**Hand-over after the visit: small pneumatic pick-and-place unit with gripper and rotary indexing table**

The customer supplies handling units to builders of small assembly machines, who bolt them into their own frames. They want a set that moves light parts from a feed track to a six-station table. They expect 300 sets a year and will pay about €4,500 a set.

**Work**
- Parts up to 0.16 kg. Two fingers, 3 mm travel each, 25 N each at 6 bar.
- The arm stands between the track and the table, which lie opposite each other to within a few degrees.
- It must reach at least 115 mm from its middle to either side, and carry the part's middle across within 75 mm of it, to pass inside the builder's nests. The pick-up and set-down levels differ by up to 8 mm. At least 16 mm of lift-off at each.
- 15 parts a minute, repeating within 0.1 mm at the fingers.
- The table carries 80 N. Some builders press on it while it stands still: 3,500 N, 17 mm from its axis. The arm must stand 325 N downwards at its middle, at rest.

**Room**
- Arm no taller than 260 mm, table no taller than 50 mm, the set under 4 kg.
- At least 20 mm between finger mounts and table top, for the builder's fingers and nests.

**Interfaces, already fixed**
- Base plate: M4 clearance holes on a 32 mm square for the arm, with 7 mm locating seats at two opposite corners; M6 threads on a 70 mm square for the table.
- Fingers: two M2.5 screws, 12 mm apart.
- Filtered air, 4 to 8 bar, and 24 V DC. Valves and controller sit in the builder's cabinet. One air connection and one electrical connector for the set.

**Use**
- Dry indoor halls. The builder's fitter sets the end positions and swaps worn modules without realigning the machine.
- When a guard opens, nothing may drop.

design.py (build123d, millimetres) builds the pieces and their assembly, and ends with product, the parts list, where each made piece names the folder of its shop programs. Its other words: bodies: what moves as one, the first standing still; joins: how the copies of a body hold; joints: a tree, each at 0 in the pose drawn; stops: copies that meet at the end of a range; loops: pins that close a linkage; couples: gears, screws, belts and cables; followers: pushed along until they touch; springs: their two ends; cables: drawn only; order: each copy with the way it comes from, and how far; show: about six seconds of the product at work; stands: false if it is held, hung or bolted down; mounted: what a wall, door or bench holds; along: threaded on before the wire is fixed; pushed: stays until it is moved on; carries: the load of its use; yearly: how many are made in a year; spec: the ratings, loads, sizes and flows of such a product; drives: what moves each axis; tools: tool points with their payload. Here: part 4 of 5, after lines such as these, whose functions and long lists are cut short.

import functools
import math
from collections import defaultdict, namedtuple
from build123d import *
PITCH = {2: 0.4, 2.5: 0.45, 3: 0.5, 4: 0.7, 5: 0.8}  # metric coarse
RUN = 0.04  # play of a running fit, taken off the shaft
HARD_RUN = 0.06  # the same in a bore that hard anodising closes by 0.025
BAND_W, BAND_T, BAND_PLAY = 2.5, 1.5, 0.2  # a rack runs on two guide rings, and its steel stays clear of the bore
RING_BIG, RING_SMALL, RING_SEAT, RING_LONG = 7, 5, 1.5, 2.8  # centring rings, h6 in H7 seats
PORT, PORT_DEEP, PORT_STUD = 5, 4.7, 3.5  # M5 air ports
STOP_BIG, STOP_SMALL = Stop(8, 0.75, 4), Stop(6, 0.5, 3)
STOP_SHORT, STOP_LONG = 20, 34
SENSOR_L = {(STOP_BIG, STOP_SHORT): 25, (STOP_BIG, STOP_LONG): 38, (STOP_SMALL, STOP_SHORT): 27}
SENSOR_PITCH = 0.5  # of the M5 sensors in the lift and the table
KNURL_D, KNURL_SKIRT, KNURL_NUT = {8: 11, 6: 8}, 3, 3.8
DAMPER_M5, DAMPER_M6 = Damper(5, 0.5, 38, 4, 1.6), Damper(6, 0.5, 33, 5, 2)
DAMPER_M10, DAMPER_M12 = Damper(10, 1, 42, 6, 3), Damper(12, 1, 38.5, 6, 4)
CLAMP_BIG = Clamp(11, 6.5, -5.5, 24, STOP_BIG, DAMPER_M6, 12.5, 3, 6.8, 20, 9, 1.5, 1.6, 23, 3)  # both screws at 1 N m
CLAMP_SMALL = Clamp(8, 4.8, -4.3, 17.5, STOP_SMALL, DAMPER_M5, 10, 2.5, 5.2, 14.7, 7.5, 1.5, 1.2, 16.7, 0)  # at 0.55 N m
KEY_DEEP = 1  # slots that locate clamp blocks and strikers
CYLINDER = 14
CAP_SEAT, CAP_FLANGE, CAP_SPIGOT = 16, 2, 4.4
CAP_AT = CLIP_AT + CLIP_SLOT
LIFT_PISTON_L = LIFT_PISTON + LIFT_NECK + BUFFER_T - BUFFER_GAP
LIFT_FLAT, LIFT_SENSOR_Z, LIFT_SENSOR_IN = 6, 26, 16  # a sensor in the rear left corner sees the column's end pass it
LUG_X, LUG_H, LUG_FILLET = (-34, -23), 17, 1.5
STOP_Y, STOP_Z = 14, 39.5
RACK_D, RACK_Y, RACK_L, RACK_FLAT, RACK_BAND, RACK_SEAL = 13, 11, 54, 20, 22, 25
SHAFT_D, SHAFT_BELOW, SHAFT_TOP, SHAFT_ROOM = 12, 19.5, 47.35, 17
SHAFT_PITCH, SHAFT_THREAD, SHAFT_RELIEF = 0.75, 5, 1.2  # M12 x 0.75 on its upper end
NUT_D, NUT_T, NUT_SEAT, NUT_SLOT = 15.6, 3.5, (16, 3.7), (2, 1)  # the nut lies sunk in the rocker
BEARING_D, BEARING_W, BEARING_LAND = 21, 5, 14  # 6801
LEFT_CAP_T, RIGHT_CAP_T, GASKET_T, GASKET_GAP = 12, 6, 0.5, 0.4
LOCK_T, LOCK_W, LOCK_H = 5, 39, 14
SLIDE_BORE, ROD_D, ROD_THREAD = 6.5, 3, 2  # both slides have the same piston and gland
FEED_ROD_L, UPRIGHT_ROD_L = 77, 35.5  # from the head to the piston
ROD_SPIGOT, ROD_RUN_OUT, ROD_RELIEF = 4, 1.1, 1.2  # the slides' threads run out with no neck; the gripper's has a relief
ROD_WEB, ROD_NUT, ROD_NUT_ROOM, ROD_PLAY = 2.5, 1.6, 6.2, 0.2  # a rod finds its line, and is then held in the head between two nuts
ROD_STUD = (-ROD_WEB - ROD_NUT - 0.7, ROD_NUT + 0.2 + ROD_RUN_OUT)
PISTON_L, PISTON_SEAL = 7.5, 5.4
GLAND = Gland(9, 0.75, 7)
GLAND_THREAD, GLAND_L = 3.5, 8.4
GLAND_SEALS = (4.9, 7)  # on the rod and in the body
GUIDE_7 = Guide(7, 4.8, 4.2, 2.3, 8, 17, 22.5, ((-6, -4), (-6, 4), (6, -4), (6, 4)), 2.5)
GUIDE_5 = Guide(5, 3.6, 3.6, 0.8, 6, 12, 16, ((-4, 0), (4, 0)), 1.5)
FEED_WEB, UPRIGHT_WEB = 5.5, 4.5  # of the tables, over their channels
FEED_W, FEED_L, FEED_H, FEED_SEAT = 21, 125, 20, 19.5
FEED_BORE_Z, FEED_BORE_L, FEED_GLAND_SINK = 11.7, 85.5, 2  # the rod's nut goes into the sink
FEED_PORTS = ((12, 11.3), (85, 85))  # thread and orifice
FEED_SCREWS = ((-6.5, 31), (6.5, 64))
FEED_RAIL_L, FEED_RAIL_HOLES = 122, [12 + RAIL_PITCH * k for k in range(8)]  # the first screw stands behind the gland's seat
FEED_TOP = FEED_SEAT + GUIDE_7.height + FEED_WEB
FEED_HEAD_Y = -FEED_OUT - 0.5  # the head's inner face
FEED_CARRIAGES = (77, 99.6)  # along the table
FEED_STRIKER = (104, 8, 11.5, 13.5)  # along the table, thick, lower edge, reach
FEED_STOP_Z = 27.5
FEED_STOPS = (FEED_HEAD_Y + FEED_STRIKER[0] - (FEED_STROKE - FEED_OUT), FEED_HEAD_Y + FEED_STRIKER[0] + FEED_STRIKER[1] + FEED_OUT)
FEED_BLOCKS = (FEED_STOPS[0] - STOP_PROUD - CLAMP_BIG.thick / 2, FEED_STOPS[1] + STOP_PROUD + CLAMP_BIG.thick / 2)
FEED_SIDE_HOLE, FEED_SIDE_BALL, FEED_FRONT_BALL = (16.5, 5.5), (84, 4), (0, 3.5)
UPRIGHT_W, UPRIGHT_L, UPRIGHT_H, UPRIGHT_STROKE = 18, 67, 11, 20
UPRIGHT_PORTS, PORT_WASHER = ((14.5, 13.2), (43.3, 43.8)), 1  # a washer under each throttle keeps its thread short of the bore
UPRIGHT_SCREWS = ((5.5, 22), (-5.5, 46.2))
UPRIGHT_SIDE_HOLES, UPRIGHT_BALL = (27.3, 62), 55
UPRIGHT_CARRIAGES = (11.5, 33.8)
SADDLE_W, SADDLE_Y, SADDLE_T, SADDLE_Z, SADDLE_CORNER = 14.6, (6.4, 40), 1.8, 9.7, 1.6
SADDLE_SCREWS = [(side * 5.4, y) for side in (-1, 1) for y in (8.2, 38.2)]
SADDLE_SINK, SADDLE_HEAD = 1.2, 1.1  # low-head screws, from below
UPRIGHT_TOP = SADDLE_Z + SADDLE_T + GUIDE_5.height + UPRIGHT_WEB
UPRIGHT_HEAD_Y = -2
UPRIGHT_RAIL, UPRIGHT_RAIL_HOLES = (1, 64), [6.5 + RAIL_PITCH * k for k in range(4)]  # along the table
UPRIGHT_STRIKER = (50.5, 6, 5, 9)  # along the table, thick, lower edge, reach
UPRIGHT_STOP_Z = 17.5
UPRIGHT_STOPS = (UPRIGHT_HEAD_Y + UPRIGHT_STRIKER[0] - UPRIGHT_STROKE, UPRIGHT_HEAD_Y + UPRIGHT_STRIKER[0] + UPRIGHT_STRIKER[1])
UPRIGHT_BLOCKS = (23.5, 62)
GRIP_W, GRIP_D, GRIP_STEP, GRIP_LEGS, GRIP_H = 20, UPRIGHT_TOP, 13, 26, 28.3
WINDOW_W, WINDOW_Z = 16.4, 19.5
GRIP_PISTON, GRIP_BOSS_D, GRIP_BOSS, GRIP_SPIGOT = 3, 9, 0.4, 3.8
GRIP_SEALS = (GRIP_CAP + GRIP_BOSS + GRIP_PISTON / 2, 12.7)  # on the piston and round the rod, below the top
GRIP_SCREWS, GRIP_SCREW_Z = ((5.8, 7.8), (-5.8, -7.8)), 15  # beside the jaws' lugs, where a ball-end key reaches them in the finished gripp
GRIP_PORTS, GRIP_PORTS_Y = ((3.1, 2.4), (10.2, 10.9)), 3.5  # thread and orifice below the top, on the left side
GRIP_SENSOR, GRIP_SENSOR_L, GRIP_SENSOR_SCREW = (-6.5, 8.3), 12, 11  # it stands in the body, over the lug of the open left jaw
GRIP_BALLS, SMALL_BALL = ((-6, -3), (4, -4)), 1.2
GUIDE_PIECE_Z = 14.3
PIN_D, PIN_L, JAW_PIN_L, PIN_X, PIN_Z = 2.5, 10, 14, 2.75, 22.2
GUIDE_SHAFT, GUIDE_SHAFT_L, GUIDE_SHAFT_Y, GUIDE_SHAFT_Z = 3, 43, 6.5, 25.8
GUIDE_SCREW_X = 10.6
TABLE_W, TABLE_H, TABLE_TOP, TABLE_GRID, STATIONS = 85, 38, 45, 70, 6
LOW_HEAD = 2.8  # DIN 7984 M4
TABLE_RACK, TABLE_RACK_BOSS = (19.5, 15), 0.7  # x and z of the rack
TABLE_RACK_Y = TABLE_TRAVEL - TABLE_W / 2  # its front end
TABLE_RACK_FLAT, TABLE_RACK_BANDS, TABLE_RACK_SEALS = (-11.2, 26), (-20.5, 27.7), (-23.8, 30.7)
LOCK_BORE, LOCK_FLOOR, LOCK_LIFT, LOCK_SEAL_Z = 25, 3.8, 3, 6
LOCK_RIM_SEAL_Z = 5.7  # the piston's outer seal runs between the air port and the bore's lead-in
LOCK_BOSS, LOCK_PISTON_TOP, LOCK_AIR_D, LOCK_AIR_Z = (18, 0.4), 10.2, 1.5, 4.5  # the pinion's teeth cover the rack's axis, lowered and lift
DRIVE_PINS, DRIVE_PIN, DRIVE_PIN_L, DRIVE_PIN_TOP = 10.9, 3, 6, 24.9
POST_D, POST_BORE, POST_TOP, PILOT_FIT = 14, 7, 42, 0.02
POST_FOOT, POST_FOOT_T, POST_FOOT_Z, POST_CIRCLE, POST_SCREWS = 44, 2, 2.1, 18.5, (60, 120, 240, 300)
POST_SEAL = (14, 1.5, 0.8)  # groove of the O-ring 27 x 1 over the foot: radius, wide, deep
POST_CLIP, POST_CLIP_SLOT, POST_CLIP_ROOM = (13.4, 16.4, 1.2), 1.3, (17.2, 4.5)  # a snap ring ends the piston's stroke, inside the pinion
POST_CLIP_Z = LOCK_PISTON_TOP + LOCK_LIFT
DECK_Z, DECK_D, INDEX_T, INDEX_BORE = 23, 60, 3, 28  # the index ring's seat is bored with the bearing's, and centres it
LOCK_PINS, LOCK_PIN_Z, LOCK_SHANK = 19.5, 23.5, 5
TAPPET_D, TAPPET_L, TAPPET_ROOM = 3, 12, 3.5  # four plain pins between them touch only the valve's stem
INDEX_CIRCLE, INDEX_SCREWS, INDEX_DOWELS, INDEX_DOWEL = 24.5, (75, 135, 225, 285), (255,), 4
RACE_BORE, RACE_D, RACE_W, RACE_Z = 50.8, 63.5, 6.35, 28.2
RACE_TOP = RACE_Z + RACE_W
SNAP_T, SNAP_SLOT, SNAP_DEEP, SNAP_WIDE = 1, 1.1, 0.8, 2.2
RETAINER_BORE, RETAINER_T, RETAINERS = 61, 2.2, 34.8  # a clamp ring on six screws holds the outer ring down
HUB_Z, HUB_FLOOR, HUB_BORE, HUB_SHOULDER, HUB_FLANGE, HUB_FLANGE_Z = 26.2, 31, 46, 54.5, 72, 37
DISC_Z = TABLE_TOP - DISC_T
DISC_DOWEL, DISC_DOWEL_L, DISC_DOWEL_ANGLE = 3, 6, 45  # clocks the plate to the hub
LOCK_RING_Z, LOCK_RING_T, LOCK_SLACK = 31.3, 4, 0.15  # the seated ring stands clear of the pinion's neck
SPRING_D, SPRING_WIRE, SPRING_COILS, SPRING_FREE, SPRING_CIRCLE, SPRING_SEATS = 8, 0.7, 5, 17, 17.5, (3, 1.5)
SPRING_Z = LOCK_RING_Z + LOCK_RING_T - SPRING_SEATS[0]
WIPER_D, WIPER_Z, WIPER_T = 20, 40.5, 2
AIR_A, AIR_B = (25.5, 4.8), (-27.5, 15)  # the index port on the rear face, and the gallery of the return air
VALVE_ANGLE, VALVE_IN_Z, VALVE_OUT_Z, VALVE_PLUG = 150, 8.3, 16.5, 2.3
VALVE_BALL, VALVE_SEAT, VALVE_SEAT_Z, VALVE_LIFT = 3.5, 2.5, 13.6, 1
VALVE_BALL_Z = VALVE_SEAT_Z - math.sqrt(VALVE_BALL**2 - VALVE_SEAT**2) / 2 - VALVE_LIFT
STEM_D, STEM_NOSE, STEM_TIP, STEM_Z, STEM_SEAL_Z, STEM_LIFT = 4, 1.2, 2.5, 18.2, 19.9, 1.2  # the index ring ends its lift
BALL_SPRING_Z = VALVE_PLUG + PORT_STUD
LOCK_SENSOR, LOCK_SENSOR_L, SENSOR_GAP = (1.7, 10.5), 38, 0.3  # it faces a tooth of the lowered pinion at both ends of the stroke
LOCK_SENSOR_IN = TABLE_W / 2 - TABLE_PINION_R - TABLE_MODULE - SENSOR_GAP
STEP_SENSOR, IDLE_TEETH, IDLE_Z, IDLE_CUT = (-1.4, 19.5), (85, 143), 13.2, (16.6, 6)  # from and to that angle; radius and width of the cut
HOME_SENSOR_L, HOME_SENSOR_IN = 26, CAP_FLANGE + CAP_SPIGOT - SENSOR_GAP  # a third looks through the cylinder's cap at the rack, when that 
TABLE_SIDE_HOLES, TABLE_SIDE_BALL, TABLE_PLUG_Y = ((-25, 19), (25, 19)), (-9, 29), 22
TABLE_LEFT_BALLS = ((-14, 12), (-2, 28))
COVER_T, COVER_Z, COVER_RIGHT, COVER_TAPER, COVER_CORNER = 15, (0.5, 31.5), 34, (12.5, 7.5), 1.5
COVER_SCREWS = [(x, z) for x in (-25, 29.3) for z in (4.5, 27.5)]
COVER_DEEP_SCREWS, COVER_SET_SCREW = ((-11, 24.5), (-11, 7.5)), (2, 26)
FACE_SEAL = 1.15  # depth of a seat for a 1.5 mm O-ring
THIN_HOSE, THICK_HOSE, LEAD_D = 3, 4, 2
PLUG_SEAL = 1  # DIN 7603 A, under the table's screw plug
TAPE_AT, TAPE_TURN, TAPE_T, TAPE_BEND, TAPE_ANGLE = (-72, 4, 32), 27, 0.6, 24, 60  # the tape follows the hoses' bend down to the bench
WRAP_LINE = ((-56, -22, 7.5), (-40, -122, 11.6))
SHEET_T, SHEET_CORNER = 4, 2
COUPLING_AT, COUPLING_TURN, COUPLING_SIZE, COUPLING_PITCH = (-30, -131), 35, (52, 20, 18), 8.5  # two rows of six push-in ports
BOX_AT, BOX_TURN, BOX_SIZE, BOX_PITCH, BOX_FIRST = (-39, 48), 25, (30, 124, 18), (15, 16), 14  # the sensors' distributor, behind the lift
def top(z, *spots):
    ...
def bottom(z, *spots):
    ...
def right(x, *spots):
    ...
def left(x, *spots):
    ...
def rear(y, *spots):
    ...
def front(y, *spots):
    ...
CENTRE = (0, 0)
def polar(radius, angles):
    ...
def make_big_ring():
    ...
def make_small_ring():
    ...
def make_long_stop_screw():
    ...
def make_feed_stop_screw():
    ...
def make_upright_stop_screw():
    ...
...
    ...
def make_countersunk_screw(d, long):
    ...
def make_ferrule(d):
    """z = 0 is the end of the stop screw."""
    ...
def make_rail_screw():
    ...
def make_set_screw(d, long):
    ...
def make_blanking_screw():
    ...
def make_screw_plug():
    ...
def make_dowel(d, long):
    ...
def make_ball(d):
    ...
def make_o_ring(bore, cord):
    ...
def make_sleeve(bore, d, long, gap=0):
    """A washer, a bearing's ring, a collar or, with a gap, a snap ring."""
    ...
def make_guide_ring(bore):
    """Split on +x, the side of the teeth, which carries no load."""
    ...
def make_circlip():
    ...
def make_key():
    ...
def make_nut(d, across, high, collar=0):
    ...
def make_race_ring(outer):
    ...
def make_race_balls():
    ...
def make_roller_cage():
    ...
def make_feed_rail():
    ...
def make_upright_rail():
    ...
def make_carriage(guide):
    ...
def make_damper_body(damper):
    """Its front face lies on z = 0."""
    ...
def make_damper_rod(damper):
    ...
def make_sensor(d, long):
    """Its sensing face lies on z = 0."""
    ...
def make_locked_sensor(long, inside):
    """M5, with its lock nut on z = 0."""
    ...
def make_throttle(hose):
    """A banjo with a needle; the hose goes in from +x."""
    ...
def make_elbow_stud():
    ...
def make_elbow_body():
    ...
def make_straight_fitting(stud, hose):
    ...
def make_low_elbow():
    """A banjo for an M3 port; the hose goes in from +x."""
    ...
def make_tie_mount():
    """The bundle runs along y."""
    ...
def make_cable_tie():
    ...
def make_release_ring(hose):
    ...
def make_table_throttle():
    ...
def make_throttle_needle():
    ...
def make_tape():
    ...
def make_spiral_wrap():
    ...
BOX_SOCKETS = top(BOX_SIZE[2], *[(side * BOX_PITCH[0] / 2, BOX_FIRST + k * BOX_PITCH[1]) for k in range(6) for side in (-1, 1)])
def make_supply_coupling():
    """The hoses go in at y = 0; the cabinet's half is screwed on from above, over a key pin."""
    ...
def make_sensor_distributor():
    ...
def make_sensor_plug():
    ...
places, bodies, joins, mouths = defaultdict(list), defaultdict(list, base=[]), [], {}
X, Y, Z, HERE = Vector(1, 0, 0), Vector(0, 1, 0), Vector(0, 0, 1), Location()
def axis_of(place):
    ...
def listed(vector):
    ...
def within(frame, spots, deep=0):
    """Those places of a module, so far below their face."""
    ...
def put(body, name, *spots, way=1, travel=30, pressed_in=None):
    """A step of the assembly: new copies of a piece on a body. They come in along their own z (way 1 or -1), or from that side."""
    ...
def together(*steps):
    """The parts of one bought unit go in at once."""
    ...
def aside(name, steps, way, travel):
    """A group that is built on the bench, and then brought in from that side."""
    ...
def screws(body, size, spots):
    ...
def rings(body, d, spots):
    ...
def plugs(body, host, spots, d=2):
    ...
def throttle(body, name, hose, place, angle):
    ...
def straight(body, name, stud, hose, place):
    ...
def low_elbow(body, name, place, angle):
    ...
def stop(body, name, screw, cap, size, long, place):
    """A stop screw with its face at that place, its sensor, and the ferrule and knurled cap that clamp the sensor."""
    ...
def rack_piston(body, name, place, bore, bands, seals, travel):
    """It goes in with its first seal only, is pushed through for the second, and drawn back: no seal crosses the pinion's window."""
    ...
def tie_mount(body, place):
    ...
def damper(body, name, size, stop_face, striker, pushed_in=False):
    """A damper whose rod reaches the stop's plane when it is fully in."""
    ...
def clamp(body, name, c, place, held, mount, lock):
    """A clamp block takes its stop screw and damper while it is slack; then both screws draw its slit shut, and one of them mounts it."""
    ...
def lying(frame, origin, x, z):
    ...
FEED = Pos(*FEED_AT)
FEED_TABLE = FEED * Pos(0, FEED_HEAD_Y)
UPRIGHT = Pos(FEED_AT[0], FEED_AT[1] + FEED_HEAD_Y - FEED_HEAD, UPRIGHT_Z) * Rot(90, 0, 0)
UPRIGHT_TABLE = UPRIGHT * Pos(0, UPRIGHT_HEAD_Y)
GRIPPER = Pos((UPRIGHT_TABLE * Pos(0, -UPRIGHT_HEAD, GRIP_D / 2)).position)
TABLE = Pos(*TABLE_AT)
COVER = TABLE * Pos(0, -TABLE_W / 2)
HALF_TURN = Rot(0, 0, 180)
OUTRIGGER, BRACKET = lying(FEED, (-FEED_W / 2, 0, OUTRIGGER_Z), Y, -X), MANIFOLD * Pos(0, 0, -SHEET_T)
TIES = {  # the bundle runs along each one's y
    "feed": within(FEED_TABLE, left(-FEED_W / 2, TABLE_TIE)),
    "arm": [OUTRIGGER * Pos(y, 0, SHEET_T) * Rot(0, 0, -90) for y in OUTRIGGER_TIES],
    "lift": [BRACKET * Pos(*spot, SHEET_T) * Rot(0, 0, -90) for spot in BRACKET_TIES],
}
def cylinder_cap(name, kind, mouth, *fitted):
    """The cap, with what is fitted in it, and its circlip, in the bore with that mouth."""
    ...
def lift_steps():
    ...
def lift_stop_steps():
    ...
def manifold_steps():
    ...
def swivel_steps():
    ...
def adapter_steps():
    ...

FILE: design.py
def slide_drive(name, still, moving, frame, z, head_y, long, sunk=0):
    """Piston and rod go into the bore; the gland with its two seals closes it, and the rod gets its inner nut."""
    end, mouth = within(frame, rear(head_y, (0, z)) + rear(sunk, (0, z)))
    piston, seals = end * Pos(0, 0, long), (f"O-ring {ROD_D:g}x1", f"O-ring {GLAND.nose - 2:g}x1")
    return [
        *aside(name + " piston", [put(moving, name + " piston", piston), put(moving, f"O-ring {SLIDE_BORE - 2:g}x1", piston * Pos(0, 0, PISTON_SEAL), travel=10),
                                  put(moving, name + " rod", end, way=-1, travel=10)], -axis_of(end), long + head_y + 15),
        *aside(name + " gland", [put(still, "Gland", mouth), *[put(still, ring, mouth * Pos(0, 0, z), travel=10) for ring, z in zip(seals, GLAND_SEALS)]], -axis_of(mouth), 25 - head_y),
        put(moving, "Nut M2", end, way=-1, travel=10),
    ]

def feed_steps():
    w, c, g, host = FEED_W / 2, CLAMP_BIG, GUIDE_7, "Feed body-1"
    x = w - KEY_DEEP + c.half + c.foot
    striker = FEED_TABLE * Pos(w, FEED_STRIKER[0] + FEED_STRIKER[1] / 2)
    stops = []
    for name, face, y, middle in zip(("out", "in"), (rear, front), FEED_STOPS, FEED_BLOCKS):
        at_stop, at_damper = within(FEED, face(y, (x, FEED_STOP_Z), (x, FEED_STOP_Z - c.damper_at)))
        held = [*stop("arm", "feed is " + name, "Feed stop screw", "Knurled cap M8", STOP_BIG, STOP_SHORT, at_stop),
                damper("arm", f"feed {name} damper", c.damper, at_damper, "Feed striker-1")]
        stops += clamp("arm", "Big clamp block", c, lying(FEED, (x, middle, FEED_STOP_Z), -Z, -Y), held, "M3x16", "M3x10")
    return [
        rings("arm", RING_SMALL, within(FEED, top(0, *FEED_SCREWS))),
        put("arm", "Feed body", FEED),
        screws("arm", "M3x25", within(FEED, top(FEED_H, *FEED_SCREWS), 3.7)),
        plugs("arm", host, within(FEED, front(0, FEED_FRONT_BALL))),
        plugs("arm", host, within(FEED, right(w, FEED_SIDE_BALL))),
        *slide_drive("Feed", "arm", "feed", FEED, FEED_BORE_Z, FEED_HEAD_Y, FEED_ROD_L, FEED_GLAND_SINK),
        put("arm", "Feed rail", FEED * Pos(0, 0, FEED_SEAT)),
        screws("arm", "M2x5", within(FEED, top(FEED_SEAT + g.rail_h, *[(0, y) for y in FEED_RAIL_HOLES]), g.sink)),
        *[put("feed", "Feed carriage", FEED_TABLE * Pos(0, y, FEED_SEAT), way=-Y, travel=55) for y in reversed(FEED_CARRIAGES)],
        put("feed", "Feed table", FEED_TABLE, way=-Y, travel=125),
        screws("feed", "M2x5", within(FEED_TABLE, top(FEED_TOP, *carriage_spots(g, FEED_CARRIAGES)), 2.5)),
        put("feed", "Nut M2", *within(FEED_TABLE, front(-ROD_WEB, (0, FEED_BORE_Z))), travel=15),
        put("feed", "Feed striker", striker, way=X),
        screws("feed", "M2.5x16", within(FEED_TABLE, right(w + FEED_STRIKER[3], FEED_STRIKER_SCREW), 3.5)),
        *stops,
        *[throttle("arm", name, THIN_HOSE, FEED * left(-w, (y, FEED_BORE_Z))[0], angle) for name, (y, _), angle in zip(("in", "out"), FEED_PORTS, (70, -70))],
        put("arm", "Loop outrigger", OUTRIGGER),
        screws("arm", "M3x10", within(FEED, left(-w - SHEET_T, *OUTRIGGER_SPOTS))),
        *[step for body in ("feed", "arm") for place in TIES[body] for step in tie_mount(body, place)],
    ]


def upright_steps():
    w, z, c, g = UPRIGHT_W / 2, UPRIGHT_H / 2, CLAMP_SMALL, GUIDE_5
    x, hanging = KEY_DEEP - w - c.half - c.foot, Pos(0, 0, UPRIGHT_TOP - UPRIGHT_WEB) * Rot(0, 180, 0)
    stops = []
    for name, face, y, middle in zip(("down", "up"), (rear, front), UPRIGHT_STOPS, UPRIGHT_BLOCKS):
        at_stop, at_damper = within(UPRIGHT, face(y, (x, UPRIGHT_STOP_Z), (x, UPRIGHT_STOP_Z - c.damper_at)))
        held = [*stop("feed", "upright is " + name, "Upright stop screw", "Knurled cap M6", STOP_SMALL, STOP_SHORT, at_stop),
                damper("feed", f"upright {name} damper", c.damper, at_damper, "Upright striker-1", pushed_in=name == "up")]
        stops += clamp("feed", "Small clamp block", c, lying(UPRIGHT, (x, middle, UPRIGHT_STOP_Z), -Z, Y), held, "M2.5x14", "M2.5x8")
    return [
        rings("feed", RING_SMALL, within(UPRIGHT, top(0, *UPRIGHT_SCREWS))),
        *aside("upright body", [
            put("feed", "Upright body", UPRIGHT),
            *aside("carriage plate", [put("feed", "Carriage plate", UPRIGHT * Pos(0, 0, SADDLE_Z)),
                                      put("feed", "Upright carriage", *[UPRIGHT * Pos(0, y) * hanging for y in UPRIGHT_CARRIAGES], way=-1),
                                      put("feed", "Countersunk screw M2x3", *within(UPRIGHT, bottom(SADDLE_Z, *carriage_spots(g, UPRIGHT_CARRIAGES))), travel=10)], -Y, 20),
            put("feed", "Low screw M2x10", *within(UPRIGHT, bottom(0, *SADDLE_SCREWS), SADDLE_SINK), travel=22),
            plugs("feed", "Upright body-1", within(UPRIGHT, right(w, (UPRIGHT_BALL, z)))),
            *slide_drive("Upright", "feed", "upright", UPRIGHT, z, UPRIGHT_HEAD_Y, UPRIGHT_ROD_L),
        ], -Y, 30),
        screws("feed", "M2.5x14", within(UPRIGHT, top(UPRIGHT_H, *UPRIGHT_SCREWS), 2.7)),
        *aside("upright table", [
            put("upright", "Upright table", UPRIGHT_TABLE),
            put("upright", "Upright rail", UPRIGHT_TABLE * hanging),
            put("upright", "Rail screw M2x5", *within(UPRIGHT_TABLE * hanging, top(g.rail_h, *[(0, y) for y in UPRIGHT_RAIL_HOLES]), g.sink)),
        ], -Z, 75),
        put("upright", "Nut M2", *within(UPRIGHT_TABLE, front(-ROD_WEB, (0, z))), travel=15),
        put("upright", "Upright striker", UPRIGHT_TABLE * Pos(-w, UPRIGHT_STRIKER_SCREW[0]) * HALF_TURN, way=-X),
        screws("upright", "M2.5x14", within(UPRIGHT_TABLE, left(-w - UPRIGHT_STRIKER[3], UPRIGHT_STRIKER_SCREW))),
        *stops,
        put("feed", "Sealing washer 5", *within(UPRIGHT, right(w, *[(y, z) for y, _ in UPRIGHT_PORTS])), travel=10),
        *[throttle("feed", name, THIN_HOSE, UPRIGHT * right(w + PORT_WASHER, (y, z))[0], -115) for name, (y, _) in zip(("up", "down"), UPRIGHT_PORTS)],
    ]


def gripper_steps():
    d, host, sides = GRIP_D / 2, "Gripper body-1", {"right jaw": GRIPPER, "left jaw": GRIPPER * HALF_TURN}
    pin = rear(0.1 - d, (PIN_X, -PIN_Z))[0]
    sensor = GRIPPER * bottom(-WINDOW_Z, GRIP_SENSOR)[0]
    mouths["gripper is open"] = ("upright", sensor * bottom(-GRIP_SENSOR_L, CENTRE)[0], LEAD_D)
    joins.extend([f"Pin 2.5x14-{k}", f"Jaw-{k}", "glue"] for k in (1, 2))
    return [
        *aside("gripper", [
            put("upright", "Gripper body", GRIPPER),
            plugs("upright", host, within(GRIPPER, front(-d, GRIP_BALLS[0])), d=SMALL_BALL),
            plugs("upright", host, within(GRIPPER, right(GRIP_W / 2, GRIP_BALLS[1]))),
            put("upright", "O-ring 5x1", GRIPPER * Pos(0, 0, -GRIP_SEALS[1])),
            *aside("gripper piston", [put("grip", "Gripper piston", GRIPPER), put("grip", "O-ring 10x1", GRIPPER * Pos(0, 0, -GRIP_SEALS[0]))], Z, 25),
            put("grip", "Guide piece", GRIPPER, way=-1),
            put("upright", "Gripper cap", GRIPPER, travel=10, pressed_in=host),
            put("upright", "Gripper sensor", sensor, way=-1, travel=25),
            put("upright", "Set screw M2x3", *within(GRIPPER, left(GRIP_SENSOR[0] - 1.5 - 3, (GRIP_SENSOR[1], -GRIP_SENSOR_SCREW))), travel=10),
            rings("upright", RING_SMALL, within(GRIPPER, top(0, *GRIP_SCREWS))),
        ], -Z, 30),
        screws("upright", "M2.5x20", within(GRIPPER, bottom(-GRIP_SCREW_Z, *GRIP_SCREWS))),
        *[step for body, side in sides.items()  # with its shafts out, a jaw comes off sideways, pin and all
          for step in aside(body, [put(body, "Jaw", side), put(body, "Pin 2.5x14", side * pin, way=-1)], -Plane(side).y_dir, 30)],
        *[put("upright", "Guide shaft", place, travel=50) for place in within(GRIPPER, right(0, *GUIDE_SHAFTS))],
        *[put("upright", "Set screw M2x3", side * front(-GUIDE_SHAFT_Y - (GUIDE_SHAFT - HARD_RUN) / 2 - 3, (GUIDE_SCREW_X, -GUIDE_SHAFT_Z))[0], travel=10) for side in sides.values()],
        *[low_elbow("upright", name, GRIPPER * left(-GRIP_W / 2, (GRIP_PORTS_Y, -z))[0], 80) for name, (z, _) in zip(("open", "close"), GRIP_PORTS)],
    ]


def table_steps():
    w, host = TABLE_W / 2, "Table housing-1"
    level = lambda z: TABLE * Pos(0, 0, z)
    valve = lambda z: TABLE * Pos(*VALVE, z)
    rack = lying(TABLE, (TABLE_RACK[0], TABLE_RACK_Y, TABLE_RACK[1]), -X, Y)
    bands, seals = ([y - TABLE_RACK_Y for y in reversed(pair)] for pair in (TABLE_RACK_BANDS, TABLE_RACK_SEALS))
    needle = COVER * left(-w, (-COVER_T / 2, AIR_B[1]))[0]
    locked, stepped_on, home = within(TABLE, rear(w, LOCK_SENSOR, STEP_SENSOR) + rear(w - CAP_AT, TABLE_RACK))
    for name, place in (("table is locked", locked), ("rack is forward", stepped_on)):
        mouths[name] = ("base", place * Pos(0, 0, LOCK_SENSOR_L - LOCK_SENSOR_IN), LEAD_D)
    mouths["rack is home"] = ("base", home * Pos(0, 0, HOME_SENSOR_L - HOME_SENSOR_IN), LEAD_D)
    return [
        put("base", "Table housing", TABLE),
        plugs("base", host, within(TABLE, bottom(0, LINK))),
        plugs("base", host, within(TABLE, right(w, TABLE_SIDE_BALL))),
        plugs("base", host, within(TABLE, left(-w, *TABLE_LEFT_BALLS))),
        plugs("base", host, within(TABLE, right(w, (0, LOCK_AIR_Z))), d=3),
        plugs("base", host, within(TABLE, left(-w, (VALVE[1], VALVE_OUT_Z))), d=3),
        put("valve ball", "Valve ball", valve(VALVE_BALL_Z), way=-1),
        put("base", "Valve spring", valve(BALL_SPRING_Z), way=-1),
        put("base", "Blanking screw M5", *within(TABLE, bottom(VALVE_PLUG, VALVE)), travel=10),
        *aside("valve stem", [put("valve stem", "Valve stem", valve(0)), put("valve stem", "O-ring 2.2x1", valve(STEM_SEAL_Z), travel=10)], Z, 35),
        put("base", "O-ring 27x1", level(POST_FOOT_Z + POST_SEAL[2] / 2), way=-1, travel=10),
        put("base", "Centre post", TABLE, way=-1, travel=45),
        put("base", "Countersunk screw M2.5x8", *within(TABLE, bottom(POST_FOOT_Z - POST_FOOT_T, *polar(POST_CIRCLE, POST_SCREWS))), travel=15),
        *aside("lock piston", [put("lock piston", "Lock piston", TABLE), put("lock piston", "O-ring 23x1", level(LOCK_RIM_SEAL_Z)), put("lock piston", "O-ring 14x1.5", level(LOCK_SEAL_Z))], Z, 40),
        put("base", "Snap ring 14", level(POST_CLIP_Z), travel=40),
        *rack_piston("table rack", "Table rack piston", rack, CYLINDER, bands, seals, 75),
        *cylinder_cap("table cap", "Sensor cap", TABLE * rear(w, TABLE_RACK)[0], put("base", "Home sensor", home)),
        *aside("table pinion", [put("table pinion", "Table pinion", TABLE),
                                put("table pinion", "Pin 3x6", *within(TABLE, top(DRIVE_PIN_TOP - DRIVE_PIN_L, *polar(DRIVE_PINS, DRIVE_ANGLES))), pressed_in="Table pinion-1")], Z, 40),
        put("base", "Pin 4x10", *within(TABLE, top(DECK_Z + INDEX_T - 10.2, *polar(INDEX_CIRCLE, INDEX_DOWELS))), pressed_in=host),
        put("base", "Index ring", level(DECK_Z)),
        put("base", "Countersunk screw M3x8", *within(TABLE, top(DECK_Z + INDEX_T, *polar(INDEX_CIRCLE, INDEX_SCREWS)))),
        *aside("hub", [
            put("table", "Table hub", TABLE),
            put("table", "Pin 3x6", *within(TABLE, top(HUB_FLANGE_Z, DISC_DOWEL_AT)), pressed_in="Table hub-1"),
            put("base", "Bearing clamp ring", level(RACE_TOP), way=-1),
            together(put("table", "Race inner ring", level(RACE_Z), way=-1, pressed_in="Table hub-1"),
                     put("base", "Race outer ring", level(RACE_Z)), put("base", "Race balls", level(RACE_Z))),
            put("table", "Inner snap ring", level(RACE_Z - SNAP_T), way=-1),
        ], Z, 30),
        put("base", "Countersunk screw M2.5x8", *within(TABLE, top(RACE_TOP + RETAINER_T, *polar(RETAINERS, RETAINER_ANGLES))), travel=15),
        *aside("lock ring", [put("lock ring", "Lock ring", level(LOCK_RING_Z)),
                             put("lock ring", "Lock pin", *within(TABLE, top(LOCK_PIN_Z, *CONE_SPOTS)), pressed_in="Lock ring-1"),
                             put("lock ring", "Pin 3x12", *within(TABLE, top(LOCK_PIN_Z, *TAPPET_SPOTS)), pressed_in="Lock ring-1")], Z, 30),
        put("lock ring", "Lock spring", *within(TABLE, top(SPRING_Z, *polar(SPRING_CIRCLE, SPRING_ANGLES)))),
        put("table", "Table plate", level(DISC_Z)),
        put("table", "Low screw M4x5", *within(TABLE, top(TABLE_TOP, *DISC_SCREWS), LOW_HEAD + 0.1)),
        put("table", "Wiper", level(WIPER_Z), pressed_in="Table plate-1"),
        put("base", "O-ring 20x1.5", *within(COVER, front(FACE_SEAL / 2, TABLE_RACK))),
        put("base", "O-ring 5x1.5", *within(COVER, front(FACE_SEAL / 2, AIR_B))),
        put("base", "Table cover", COVER, way=-Y),
        screws("base", "M3x16", within(COVER, front(-COVER_T, *COVER_SCREWS), 3.1)),
        screws("base", "M3x12", within(COVER, front(-COVER_T, *COVER_DEEP_SCREWS), 7.1)),
        put("base", "Set screw M4x4", *within(COVER, front(-COVER_T, COVER_SET_SCREW)), travel=10),
        damper("base", "table damper", DAMPER_M12, *within(COVER, rear(0, TABLE_RACK)), "Table rack piston-1"),
        put("base", "Collar nut M12x1", *within(COVER, front(-COVER_T, TABLE_RACK))),
        together(put("base", "Table throttle", needle), put("base", "Throttle needle", needle), put("base", "Throttle seal", needle)),
        *[put("base", name, *within(TABLE, left(-w, (TABLE_PLUG_Y, AIR_B[1])))) for name in ("Sealing washer 10", "Screw plug M10x1")],
        put("base", "Lock sensor", locked),
        put("base", "Step sensor", stepped_on),
        *[straight("base", name, 5, THICK_HOSE, TABLE * rear(w, spot)[0]) for name, spot in (("index", AIR_A), ("lock", VALVE_PORT))],
    ]


def along(line):
    start, end = map(Vector, line)
    return Plane(start, X - (end - start).normalized() * (end - start).normalized().X, end - start).location


TAPE, WRAP = Pos(*TAPE_AT) * Rot(0, 0, TAPE_TURN) * Rot(180, 0, 0), along(WRAP_LINE)
COUPLING, BOX = Pos(*COUPLING_AT) * Rot(0, 0, COUPLING_TURN), Pos(*BOX_AT) * Rot(0, 0, BOX_TURN)


def supply_steps():
    return [
        put("base", "Supply coupling", COUPLING),
        put("base", "Sensor distributor", BOX),
        put("base", "Sensor plug", *within(BOX, BOX_SOCKETS), travel=15),
        *[{"put": put("base", name, place)["put"], "in_place": "wound"} for name, place in (("Tape", TAPE), ("Spiral wrap", WRAP))],
    ]


ORDER = [*lift_steps(), *manifold_steps(), *swivel_steps(), *lift_stop_steps(), *adapter_steps(), *feed_steps(), *upright_steps(), *gripper_steps(), *table_steps(), *supply_steps()]

if __name__ == "__main__":
    assembly = Compound(children=[
        *[at * make_lift_body() for at in places["Lift body"]],  # Lift body
        *[at * make_o_ring(8, 1.5) for at in places["O-ring 8x1.5"]],  # O-ring 8x1.5
        *[at * make_lift_piston() for at in places["Lift piston"]],  # Lift piston
        *[at * make_o_ring(11, 1.5) for at in places["O-ring 11x1.5"]],  # O-ring 11x1.5
        *[at * make_lift_buffer() for at in places["Lift buffer"]],  # Lift buffer
        *[at * make_lift_rod() for at in places["Lift rod"]],  # Lift rod
        *[at * make_cylinder_cap() for at in places["Cylinder cap"]],  # Cylinder cap
        *[at * make_circlip() for at in places["Circlip 16"]],  # Circlip 16
        *[at * make_dowel(2.5, 10) for at in places["Pin 2.5x10"]],  # Pin 2.5x10
        *[at * make_track_rail() for at in places["Track rail"]],  # Track rail
        *[at * make_cap_screw(3, 10) for at in places["Screw M3x10"]],  # Screw M3x10
        *[at * make_lift_column() for at in places["Lift column"]],  # Lift column
        *[at * make_roller_cage() for at in places["Roller cage"]],  # Roller cage
        *[at * make_set_screw(3, 4) for at in places["Set screw M3x4"]],  # Set screw M3x4
        *[at * make_blanking_screw() for at in places["Blanking screw M5"]],  # Blanking screw M5
        *[at * make_lift_plate() for at in places["Lift plate"]],  # Lift plate
        *[at * make_cap_screw(4, 12) for at in places["Screw M4x12"]],  # Screw M4x12
        *[at * make_big_ring() for at in places["Centring ring 7"]],  # Centring ring 7
        *[at * make_manifold() for at in places["Manifold"]],  # Manifold
        *[at * make_o_ring(12, 1) for at in places["O-ring 12x1"]],  # O-ring 12x1
        *[at * make_cap_screw(4, 20) for at in places["Screw M4x20"]],  # Screw M4x20
        *[at * make_ball(2) for at in places["Ball plug 2"]],  # Ball plug 2
        *[at * make_elbow_stud() for at in places["Elbow stud"]],  # Elbow stud
        *[at * make_elbow_body() for at in places["Elbow body"]],  # Elbow body
        *[at * make_release_ring(THIN_HOSE) for at in places["Elbow ring"]],  # Elbow ring
        *[at * make_swivel_rack_piston() for at in places["Swivel rack piston"]],  # Swivel rack piston
        *[at * make_guide_ring(RACK_D) for at in places["Guide ring 13"]],  # Guide ring 13
        *[at * make_o_ring(10, 1.5) for at in places["O-ring 10x1.5"]],  # O-ring 10x1.5
        *[at * make_swivel_housing() for at in places["Swivel housing"]],  # Swivel housing
        *[at * make_pinion_shaft() for at in places["Pinion shaft"]],  # Pinion shaft
        *[at * make_ball(2.5) for at in places["Ball plug 2.5"]],  # Ball plug 2.5
        *[at * make_sleeve(14.9, BEARING_D, BEARING_W) for at in places["Bearing outer ring"]],  # Bearing outer ring
        *[at * make_sleeve(SHAFT_D, 14.9, BEARING_W) for at in places["Bearing inner ring"]],  # Bearing inner ring
        *[at * make_bearing_flange() for at in places["Bearing flange"]],  # Bearing flange
        *[at * make_countersunk_screw(3, 8) for at in places["Countersunk screw M3x8"]],  # Countersunk screw M3x8
        *[at * make_cap_gasket() for at in places["Cap gasket"]],  # Cap gasket
        *[at * make_left_cap() for at in places["Left cap"]],  # Left cap
        *[at * make_cap_screw(2.5, 14) for at in places["Screw M2.5x14"]],  # Screw M2.5x14
        *[at * make_right_cap() for at in places["Right cap"]],  # Right cap
        *[at * make_cap_screw(2.5, 8) for at in places["Screw M2.5x8"]],  # Screw M2.5x8
        *[at * make_key() for at in places["Key"]],  # Key
        *[at * make_rocker() for at in places["Rocker"]],  # Rocker
        *[at * make_shaft_nut() for at in places["Shaft nut"]],  # Shaft nut
        *[at * make_damper_body(DAMPER_M10) for at in places["Damper M10"]],  # Damper M10
        *[at * make_damper_rod(DAMPER_M10) for at in places["Damper rod M10"]],  # Damper rod M10
        *[at * make_nut(10, 13, 4) for at in places["Sealing nut M10x1"]],  # Sealing nut M10x1
        *[at * make_locking_plate() for at in places["Locking plate"]],  # Locking plate
        *[at * make_cap_screw(4, 10) for at in places["Screw M4x10"]],  # Screw M4x10
        *[at * make_long_stop_screw() for at in places["Swivel stop screw"]],  # Swivel stop screw
        *[at * make_sensor(4, 38) for at in places["Sensor 4x38"]],  # Sensor 4x38
        *[at * make_ferrule(STOP_BIG.sensor) for at in places["Ferrule 4"]],  # Ferrule 4
        *[at * make_big_knurled_cap() for at in places["Swivel knurled cap"]],  # Swivel knurled cap
        *[at * make_throttle(THIN_HOSE) for at in places["Throttle 3"]],  # Throttle 3
        *[at * make_release_ring(THIN_HOSE) for at in places["Throttle 3 ring"]],  # Throttle 3 ring
        *[at * make_lift_striker() for at in places["Lift striker"]],  # Lift striker
        *[at * make_cap_screw(4, 16) for at in places["Screw M4x16"]],  # Screw M4x16
        *[at * make_big_clamp_block() for at in places["Big clamp block"]],  # Big clamp block
        *[at * make_cap_screw(3, 16) for at in places["Screw M3x16"]],  # Screw M3x16
        *[at * make_long_stop_screw() for at in places["Lift stop screw"]],  # Lift stop screw
        *[at * make_big_knurled_cap() for at in places["Knurled cap M8"]],  # Knurled cap M8
        *[at * make_damper_body(DAMPER_M6) for at in places["Damper M6"]],  # Damper M6
        *[at * make_damper_rod(DAMPER_M6) for at in places["Damper rod M6"]],  # Damper rod M6
        *[at * make_locked_sensor(SENSOR_L[STOP_BIG, STOP_SHORT], LIFT_SENSOR_IN) for at in places["Lift sensor"]],  # Lift sensor
        *[at * make_throttle(THICK_HOSE) for at in places["Throttle 4"]],  # Throttle 4
        *[at * make_release_ring(THICK_HOSE) for at in places["Throttle 4 ring"]],  # Throttle 4 ring
        *[at * make_o_ring(2, 1) for at in places["O-ring 2x1"]],  # O-ring 2x1
        *[at * make_small_ring() for at in places["Centring ring 5"]],  # Centring ring 5
        *[at * make_adapter_plate() for at in places["Adapter plate"]],  # Adapter plate
        *[at * make_cap_screw(3, 12) for at in places["Screw M3x12"]],  # Screw M3x12
        *[at * make_feed_stop_screw() for at in places["Feed stop screw"]],  # Feed stop screw
        *[at * make_sensor(4, 25) for at in places["Sensor 4x25"]],  # Sensor 4x25
        *[at * make_feed_body() for at in places["Feed body"]],  # Feed body
        *[at * make_cap_screw(3, 25) for at in places["Screw M3x25"]],  # Screw M3x25
        *[at * make_slide_piston() for at in places["Feed piston"]],  # Feed piston
        *[at * make_o_ring(4.5, 1) for at in places["O-ring 4.5x1"]],  # O-ring 4.5x1
        *[at * make_feed_rod() for at in places["Feed rod"]],  # Feed rod
        *[at * make_gland() for at in places["Gland"]],  # Gland
        *[at * make_o_ring(3, 1) for at in places["O-ring 3x1"]],  # O-ring 3x1
        *[at * make_o_ring(5, 1) for at in places["O-ring 5x1"]],  # O-ring 5x1
        *[at * make_feed_rail() for at in places["Feed rail"]],  # Feed rail
        *[at * make_cap_screw(2, 5) for at in places["Screw M2x5"]],  # Screw M2x5
        *[at * make_carriage(GUIDE_7) for at in places["Feed carriage"]],  # Feed carriage
        *[at * make_feed_table() for at in places["Feed table"]],  # Feed table
        *[at * make_nut(ROD_THREAD, 4, ROD_NUT) for at in places["Nut M2"]],  # Nut M2
        *[at * make_feed_striker() for at in places["Feed striker"]],  # Feed striker
        *[at * make_cap_screw(2.5, 16) for at in places["Screw M2.5x16"]],  # Screw M2.5x16
        *[at * make_tie_mount() for at in places["Tie mount"]],  # Tie mount
        *[at * make_cable_tie() for at in places["Cable tie"]],  # Cable tie
        *[at * make_small_clamp_block() for at in places["Small clamp block"]],  # Small clamp block
        *[at * make_upright_stop_screw() for at in places["Upright stop screw"]],  # Upright stop screw
        *[at * make_sensor(3, 27) for at in places["Sensor 3x27"]],  # Sensor 3x27
        *[at * make_ferrule(STOP_SMALL.sensor) for at in places["Ferrule 3"]],  # Ferrule 3
        *[at * make_small_knurled_cap() for at in places["Knurled cap M6"]],  # Knurled cap M6
        *[at * make_damper_body(DAMPER_M5) for at in places["Damper M5"]],  # Damper M5
        *[at * make_damper_rod(DAMPER_M5) for at in places["Damper rod M5"]],  # Damper rod M5
        *[at * make_upright_body() for at in places["Upright body"]],  # Upright body
        *[at * make_carriage(GUIDE_5) for at in places["Upright carriage"]],  # Upright carriage
        *[at * make_carriage_plate() for at in places["Carriage plate"]],  # Carriage plate
        *[at * make_countersunk_screw(2, 3) for at in places["Countersunk screw M2x3"]],  # Countersunk screw M2x3
        *[at * make_cap_screw(2, 10, SADDLE_HEAD) for at in places["Low screw M2x10"]],  # Low screw M2x10
        *[at * make_slide_piston() for at in places["Upright piston"]],  # Upright piston
        *[at * make_upright_rod() for at in places["Upright rod"]],  # Upright rod
        *[at * make_sleeve(5.2, 7.5, PORT_WASHER) for at in places["Sealing washer 5"]],  # Sealing washer 5
        *[at * make_upright_table() for at in places["Upright table"]],  # Upright table
        *[at * make_upright_rail() for at in places["Upright rail"]],  # Upright rail
        *[at * make_rail_screw() for at in places["Rail screw M2x5"]],  # Rail screw M2x5
        *[at * make_upright_striker() for at in places["Upright striker"]],  # Upright striker
        *[at * make_gripper_body() for at in places["Gripper body"]],  # Gripper body
        *[at * make_ball(SMALL_BALL) for at in places["Ball plug 1.2"]],  # Ball plug 1.2
        *[at * make_o_ring(10, 1) for at in places["O-ring 10x1"]],  # O-ring 10x1
        *[at * make_gripper_piston() for at in places["Gripper piston"]],  # Gripper piston
        *[at * make_guide_piece() for at in places["Guide piece"]],  # Guide piece
        *[at * make_gripper_cap() for at in places["Gripper cap"]],  # Gripper cap
        *[at * make_cap_screw(2.5, 20) for at in places["Screw M2.5x20"]],  # Screw M2.5x20
        *[at * make_jaw() for at in places["Jaw"]],  # Jaw
        *[at * make_dowel(PIN_D, JAW_PIN_L) for at in places["Pin 2.5x14"]],  # Pin 2.5x14
        *[at * make_guide_shaft() for at in places["Guide shaft"]],  # Guide shaft
        *[at * make_set_screw(2, 3) for at in places["Set screw M2x3"]],  # Set screw M2x3
        *[at * make_sensor(3, GRIP_SENSOR_L) for at in places["Gripper sensor"]],  # Gripper sensor
        *[at * make_low_elbow() for at in places["Fitting M3"]],  # Fitting M3
        *[at * make_release_ring(THIN_HOSE) for at in places["Fitting M3 ring"]],  # Fitting M3 ring
        *[at * make_table_housing() for at in places["Table housing"]],  # Table housing
        *[at * make_ball(3) for at in places["Ball plug 3"]],  # Ball plug 3
        *[at * make_ball(VALVE_BALL) for at in places["Valve ball"]],  # Valve ball
        *[at * make_valve_spring() for at in places["Valve spring"]],  # Valve spring
        *[at * make_valve_stem() for at in places["Valve stem"]],  # Valve stem
        *[at * make_o_ring(2.2, 1) for at in places["O-ring 2.2x1"]],  # O-ring 2.2x1
        *[at * make_lock_piston() for at in places["Lock piston"]],  # Lock piston
        *[at * make_o_ring(23, 1) for at in places["O-ring 23x1"]],  # O-ring 23x1

        *[at * make_o_ring(14, 1.5) for at in places["O-ring 14x1.5"]],  # O-ring 14x1.5
        *[at * make_centre_post() for at in places["Centre post"]],  # Centre post
        *[at * make_o_ring(27, 1) for at in places["O-ring 27x1"]],  # O-ring 27x1
        *[at * make_sleeve(*POST_CLIP, 3) for at in places["Snap ring 14"]],  # Snap ring 14
        *[at * make_sensor_cap() for at in places["Sensor cap"]],  # Sensor cap
        *[at * make_locked_sensor(HOME_SENSOR_L, HOME_SENSOR_IN) for at in places["Home sensor"]],  # Home sensor
        *[at * make_table_rack_piston() for at in places["Table rack piston"]],  # Table rack piston
        *[at * make_guide_ring(CYLINDER) for at in places["Guide ring 14"]],  # Guide ring 14
        *[at * make_table_pinion() for at in places["Table pinion"]],  # Table pinion
        *[at * make_dowel(4, 10) for at in places["Pin 4x10"]],  # Pin 4x10
        *[at * make_index_ring() for at in places["Index ring"]],  # Index ring
        *[at * make_table_hub() for at in places["Table hub"]],  # Table hub
        *[at * make_dowel(DISC_DOWEL, DISC_DOWEL_L) for at in places["Pin 3x6"]],  # Pin 3x6
        *[at * make_race_ring(False) for at in places["Race inner ring"]],  # Race inner ring
        *[at * make_race_ring(True) for at in places["Race outer ring"]],  # Race outer ring
        *[at * make_race_balls() for at in places["Race balls"]],  # Race balls
        *[at * make_sleeve(RACE_BORE - 2 * SNAP_DEEP, RACE_BORE + 2 * (SNAP_WIDE - SNAP_DEEP), SNAP_T, 4) for at in places["Inner snap ring"]],  # Inner snap ring
        *[at * make_bearing_clamp_ring() for at in places["Bearing clamp ring"]],  # Bearing clamp ring
        *[at * make_countersunk_screw(2.5, 8) for at in places["Countersunk screw M2.5x8"]],  # Countersunk screw M2.5x8
        *[at * make_lock_ring() for at in places["Lock ring"]],  # Lock ring
        *[at * make_lock_pin() for at in places["Lock pin"]],  # Lock pin
        *[at * make_dowel(TAPPET_D, TAPPET_L) for at in places["Pin 3x12"]],  # Pin 3x12
        *[at * make_lock_spring() for at in places["Lock spring"]],  # Lock spring
        *[at * make_table_plate() for at in places["Table plate"]],  # Table plate
        *[at * make_cap_screw(4, 5, LOW_HEAD) for at in places["Low screw M4x5"]],  # Low screw M4x5
        *[at * make_sleeve(POST_D - RUN, WIPER_D + 0.6, WIPER_T) for at in places["Wiper"]],  # Wiper
        *[at * make_o_ring(20, 1.5) for at in places["O-ring 20x1.5"]],  # O-ring 20x1.5
        *[at * make_o_ring(5, 1.5) for at in places["O-ring 5x1.5"]],  # O-ring 5x1.5
        *[at * make_table_cover() for at in places["Table cover"]],  # Table cover
        *[at * make_set_screw(4, 4) for at in places["Set screw M4x4"]],  # Set screw M4x4
        *[at * make_damper_body(DAMPER_M12) for at in places["Damper M12"]],  # Damper M12
        *[at * make_damper_rod(DAMPER_M12) for at in places["Damper rod M12"]],  # Damper rod M12
        *[at * make_nut(12, 14, 6, 17) for at in places["Collar nut M12x1"]],  # Collar nut M12x1
        *[at * make_table_throttle() for at in places["Table throttle"]],  # Table throttle
        *[at * make_throttle_needle() for at in places["Throttle needle"]],  # Throttle needle
        *[at * make_sleeve(10, 16, 3) for at in places["Throttle seal"]],  # Throttle seal
        *[at * make_sleeve(10.2, 13.5, PLUG_SEAL) for at in places["Sealing washer 10"]],  # Sealing washer 10
        *[at * make_screw_plug() for at in places["Screw plug M10x1"]],  # Screw plug M10x1
        *[at * make_locked_sensor(LOCK_SENSOR_L, LOCK_SENSOR_IN) for at in places["Lock sensor"]],  # Lock sensor
        *[at * make_locked_sensor(LOCK_SENSOR_L, LOCK_SENSOR_IN) for at in places["Step sensor"]],  # Step sensor
        *[at * make_straight_fitting(5, THICK_HOSE) for at in places["Fitting M5"]],  # Fitting M5
        *[at * make_release_ring(THICK_HOSE) for at in places["Fitting M5 ring"]],  # Fitting M5 ring
        *[at * make_loop_outrigger() for at in places["Loop outrigger"]],  # Loop outrigger
        *[at * make_loop_bracket() for at in places["Loop bracket"]],  # Loop bracket
        *[at * make_supply_coupling() for at in places["Supply coupling"]],  # Supply coupling
        *[at * make_sensor_distributor() for at in places["Sensor distributor"]],  # Sensor distributor
        *[at * make_sensor_plug() for at in places["Sensor plug"]],  # Sensor plug
        *[at * make_tape() for at in places["Tape"]],  # Tape
        *[at * make_spiral_wrap() for at in places["Spiral wrap"]],  # Spiral wrap
    ])

GOLD, CHAMPAGNE, BROWN, BLACK = "#b79d5c aluminium", "#bdb08c aluminium", "#4a3c33 aluminium", "#17171a aluminium"
ALLOY, STRONG, STAINLESS = "aluminium 6061-T6", "aluminium 7075-T6", "stainless steel 303"
CASE, TOUGH, FREE_STEEL = "case-hardening steel 16MnCr5", "alloy steel 42CrMo4", "free-cutting steel 11SMnPb30"


def made(material, finish, *threads, folder=None):
    return {"folder": folder, "material": material, "finish": finish, **({"threads": [t for some in threads for t in some]} if threads else {})}


def bought(name, material, finish, grams, *threads, **more):
    return {"bought": name, "material": material, "finish": finish, "grams": grams, **({"threads": [t for some in threads for t in some]} if threads else {}), **more}


def male(d, pitch, start, end):
    return [{"male": True, "d": d, "pitch": pitch, "from": [0, 0, start], "to": [0, 0, end]}]


def female(d, pitch, spots, deep):
    return [{"male": False, "d": d, "pitch": pitch, "from": listed(p.position), "to": listed(p.position - axis_of(p) * deep)} for p in spots]


def stop_thread(size, long):
    return male(size.d, size.pitch, 0, -long)


def cap_thread(size):
    return female(size.d, size.pitch, top(KNURL_SKIRT, CENTRE), KNURL_SKIRT + 1.5 * size.pitch)


def clamp_thread(c):
    return female(*c.stop[:2], top(c.thick / 2, CENTRE), c.thick)


def rod_threads(long):
    size = (ROD_THREAD, PITCH[ROD_THREAD])
    return male(*size, ROD_STUD[0], ROD_STUD[1] - ROD_RUN_OUT) + male(*size, long + ROD_SPIGOT, long + ROD_RUN_OUT)


def gland_tap(z, sunk=0):
    return female(GLAND.d, GLAND.pitch, front(sunk, (0, z)), GLAND_THREAD + 1.5 * GLAND.pitch)


MADE = {
    "Lift body": made(ALLOY, GOLD),
    "Lift plate": made(ALLOY, CHAMPAGNE),
    "Lift column": made(CASE, "blackened steel"),
    "Track rail": made(CASE, "steel"),
    "Lift piston": made(ALLOY, "aluminium", female(5, PITCH[5], top(LIFT_PISTON_L, CENTRE), 9.5)),
    "Lift rod": made(STAINLESS, "stainless steel", male(5, PITCH[5], -8, -1.5)),
    "Lift striker": made(CASE, "blackened steel"),
    "Cylinder cap": made(ALLOY, "aluminium"),
    "Centring ring 7": made(STAINLESS, "stainless steel"),
    "Centring ring 5": made(STAINLESS, "stainless steel"),
    "Big clamp block": made(STRONG, BLACK, clamp_thread(CLAMP_BIG)),
    "Small clamp block": made(STRONG, CHAMPAGNE, clamp_thread(CLAMP_SMALL)),
    "Lift stop screw": made("steel C45", "blackened steel", stop_thread(STOP_BIG, STOP_LONG), folder="long_stop_screw"),
    "Swivel stop screw": made("steel C45", "steel", stop_thread(STOP_BIG, STOP_LONG), folder="long_stop_screw"),  # the swivel's screws and caps skip the blackening
    "Feed stop screw": made("steel C45", "blackened steel", stop_thread(STOP_BIG, STOP_SHORT)),
    "Upright stop screw": made("steel C45", "blackened steel", stop_thread(STOP_SMALL, STOP_SHORT)),
    "Lift buffer": made("rubber NBR", "black rubber"),
    "Knurled cap M8": made(FREE_STEEL, "blackened steel", cap_thread(STOP_BIG), folder="knurled_cap_m8"),
    "Swivel knurled cap": made(FREE_STEEL, "steel", cap_thread(STOP_BIG), folder="knurled_cap_m8"),
    "Knurled cap M6": made(FREE_STEEL, "blackened steel", cap_thread(STOP_SMALL)),
    "Manifold": made(ALLOY, BLACK),
    "Swivel housing": made(ALLOY, CHAMPAGNE, female(*STOP_BIG[:2], left(LUG_X[0], *STOP_SPOTS), LUG_X[1] - LUG_X[0])),
    "Left cap": made(ALLOY, CHAMPAGNE, female(*DAMPER_M10[:2], left(-LEFT_CAP_T, *RACK_AXES), LEFT_CAP_T)),
    "Right cap": made(ALLOY, CHAMPAGNE),
    "Cap gasket": made("rubber NBR", "black rubber"),
    "Swivel rack piston": made(CASE, "steel"),
    "Pinion shaft": made(CASE, "steel", male(SHAFT_D, SHAFT_PITCH, SHAFT_TOP, SHAFT_TOP - SHAFT_THREAD + SHAFT_RELIEF)),
    "Shaft nut": made("steel C45", "blackened steel", female(SHAFT_D, SHAFT_PITCH, top(NUT_T, CENTRE), NUT_T)),
    "Bearing flange": made(ALLOY, BLACK),
    "Rocker": made(TOUGH, "blackened steel"),
    "Locking plate": made("steel C45", "blackened steel", female(*STOP_BIG[:2], top(LOCK_T, (0, -STOP_Y), (0, STOP_Y)), LOCK_T)),
    "Adapter plate": made(ALLOY, BLACK),
    "Feed body": made(STRONG, CHAMPAGNE, gland_tap(FEED_BORE_Z, FEED_GLAND_SINK)),
    "Feed table": made(STRONG, CHAMPAGNE),
    **{name + " piston": made("brass C360", "brass", female(ROD_THREAD, PITCH[ROD_THREAD], bottom(0, CENTRE), ROD_SPIGOT + 0.7), folder="slide_piston") for name in ("Feed", "Upright")},
    "Feed rod": made(STAINLESS, "stainless steel", rod_threads(FEED_ROD_L)),
    "Feed striker": made(CASE, "blackened steel"),
    "Gland": made("brass C360", "#3a3228 brass", male(*GLAND[:2], GLAND_THREAD, 0)),
    "Upright body": made(STRONG, CHAMPAGNE, gland_tap(UPRIGHT_H / 2)),
    "Upright table": made(STRONG, CHAMPAGNE),
    "Carriage plate": made("steel C45", "blackened steel"),
    "Upright rod": made(STAINLESS, "stainless steel", rod_threads(UPRIGHT_ROD_L)),
    "Upright striker": made(CASE, "blackened steel"),
    "Gripper body": made(STRONG, BROWN),
    "Gripper cap": made(ALLOY, "aluminium"),
    "Gripper piston": made(STAINLESS, "stainless steel", male(2.5, PITCH[2.5], -GUIDE_PIECE_Z - GRIP_SPIGOT, -GUIDE_PIECE_Z - ROD_RELIEF)),
    "Guide piece": made(TOUGH, "blackened steel", female(2.5, PITCH[2.5], top(-GUIDE_PIECE_Z, CENTRE), 4.3)),
    "Jaw": made(STRONG, BROWN),
    "Guide shaft": made("stainless steel 420", "stainless steel"),
    "Table housing": made(ALLOY, "#54402f aluminium"),
    "Table cover": made(ALLOY, BLACK, female(*DAMPER_M12[:2], front(-COVER_T, TABLE_RACK), COVER_T)),
    "Table rack piston": made(CASE, "steel"),
    "Centre post": made("steel C45", "blackened steel"),
    "Lock piston": made("phosphor bronze", "bronze"),
    "Table pinion": made(CASE, "steel"),
    "Index ring": made(CASE, "steel"),
    "Table hub": made(CASE, "blackened steel"),
    "Lock ring": made("steel C45", "blackened steel"),
    "Table plate": made("steel C45", "blackened steel"),
    "Lock spring": made("spring steel", "steel"),
    "Lock pin": made("bearing steel 100Cr6", "steel"),
    "Valve stem": made("brass C360", "brass"),
    "Valve spring": made("stainless steel 304", "stainless steel"),
    "Bearing clamp ring": made("steel C45", "blackened steel"),
    "Sensor cap": made(ALLOY, "aluminium", female(5, SENSOR_PITCH, bottom(0, CENTRE), CAP_FLANGE + CAP_SPIGOT)),
    "Loop outrigger": made(ALLOY, BLACK),
    "Loop bracket": made(ALLOY, BLACK),
}
for name, entry in MADE.items():
    entry["folder"] = entry["folder"] or name.lower().replace(" ", "_")

RACE = "thin section bearing 50.8 x 63.5 x 6.35, four-point, radial clearance 0.025 to 0.038, 4 kN"  # its clearance leaves room for the press fit on the hub
RACK_DUTY = ", piston-tube type for rotary actuators, pressure-proof to 10 bar, from 0.03 m/s, 25 to 300 kg"  # the arm is 133 kg at its racks, at 0.04 m/s
STUD = male(PORT, PITCH[PORT], 0, -PORT_STUD)
BOUGHT = {
    **{name: {"bought": "ISO4762 " + name.split()[1], "finish": "zinc steel"} for name in places if name.startswith("Screw M")},
    **{name: {"bought": "ISO4026 " + name.split()[2], "finish": "zinc steel"} for name in places if name.startswith("Set screw")},
    **{name: {"bought": "ORING " + name.split()[1]} for name in places if name.startswith("O-ring")},
    **{name: {"bought": "BALL " + name.split()[2]} for name in places if name.startswith("Ball plug")},
    **{f"Pin {d}x{long}": bought(f"hardened dowel pin {d} m6 x {long}, steel, ISO 8734", "bearing steel 100Cr6", "steel", round(0.0061 * d * d * long, 2)) for d, long in ((2.5, 10), (2.5, 14), (3, 6), (3, 12), (4, 10))},
    **{f"Sensor {d}x{long}": bought(f"inductive proximity sensor, plain barrel {d} x {long}, flush, range {reach} mm, 24 V 10 mA, PNP", STAINLESS, "stainless steel", grams)
       for d, long, reach, grams in ((3, 27, 1, 1), (4, 25, 1.5, 2), (4, 38, 1.5, 3))},
    **{f"Ferrule {d}": bought(f"split clamping ferrule {d} mm, nylon", "PA6", "white plastic", 0.04, flexible=True) for d in (STOP_SMALL.sensor, STOP_BIG.sensor)},
    **{f"Guide ring {d}": bought(f"split piston guide ring {d} x {BAND_W} x {BAND_T}, carbon-filled PTFE", "PTFE", "dark grey plastic", 0.3, flexible=True) for d in (RACK_D, CYLINDER)},
    **{f"Throttle {hose}": bought(f"banjo exhaust throttle M5 for {hose} mm hose, with sealing ring, 10 bar", "brass C360", "nickel", 8, STUD) for hose in (THIN_HOSE, THICK_HOSE)},
    **{name: bought(f"hydraulic shock absorber M{size.d} x {size.pitch}, stroke {size.stroke}{duty}", STAINLESS, "stainless steel", grams, *threads)
       for size, case, rod, duty in ((DAMPER_M5, 3.4, 0.17, ", return force 3 N at most"), (DAMPER_M6, 5, 0.3, ""), (DAMPER_M10, 18, 0.8, RACK_DUTY), (DAMPER_M12, 24, 1.4, RACK_DUTY))
       for name, grams, threads in ((f"Damper M{size.d}", case, [male(size.d, size.pitch, 0, -0.65 * size.long)]), (f"Damper rod M{size.d}", rod, []))},
    "Countersunk screw M3x8": {"bought": "ISO10642 M3x8"},
    "Countersunk screw M2.5x8": {"bought": "ISO10642 M2.5x8"},
    "Countersunk screw M2x3": bought("countersunk screw ISO 14581 M2 x 3, A2", "stainless steel 304", "stainless steel", 0.1, male(2, PITCH[2], -0.9, -3)),
    "Nut M2": {"bought": "ISO4032 M2"},
    "Valve ball": {"bought": f"BALL {VALVE_BALL}"},
    "Sealing nut M10x1": bought("sealing lock nut M10 x 1", STAINLESS, "stainless steel", 2.2, female(10, 1, top(4, CENTRE), 4)),
    "Low screw M2x10": bought("low head socket screw M2 x 10, head 3.8 x 1.1, A2", "stainless steel 304", "stainless steel", 0.3, male(2, PITCH[2], 0, -10)),
    "Rail screw M2x5": bought("precision screw M2 x 5, head 3 x 0.6, for size 5 rails", "stainless steel 304", "stainless steel", 0.15, male(2, PITCH[2], 0, -5)),
    "Bearing outer ring": {"bought": "BEARING 6801"},
    "Bearing inner ring": {"bought": "BEARING 6801"},
    "Low screw M4x5": bought("low head socket screw DIN 7984 M4 x 5, A2", "stainless steel 304", "stainless steel", 1.1, male(4, PITCH[4], 0, -5)),
    "Blanking screw M5": bought("blanking screw M5 with sealing ring", "brass C360", "nickel", 0.8, STUD),
    "Screw plug M10x1": bought("screw plug M10 x 1", "brass C360", "nickel", 20, male(10, 1, PLUG_SEAL, -6.5)),
    "Sealing washer 10": bought("sealing washer DIN 7603 A 10 x 13.5 x 1, soft copper", "copper", "copper", 0.5),
    "Sealing washer 5": bought("sealing washer DIN 7603 A 5 x 7.5 x 1, aluminium", ALLOY, "aluminium", 0.06),
    "Circlip 16": bought("bore circlip DIN 472 16 x 1, groove 16.8 x 1.1", "spring steel", "blackened steel", 0.6, flexible=True),
    "Inner snap ring": bought("snap ring for a 50.8 mm shaft, 1 thick", "spring steel", "blackened steel", 2.6, flexible=True),
    "Snap ring 14": bought("snap ring for a 14 mm shaft, 1.2 thick, groove 13.4 x 1.3", "spring steel", "blackened steel", 0.6, flexible=True),
    "Key": bought("parallel key DIN6885 A 3 x 3 x 10, steel C45", "steel C45", "steel", 0.7),
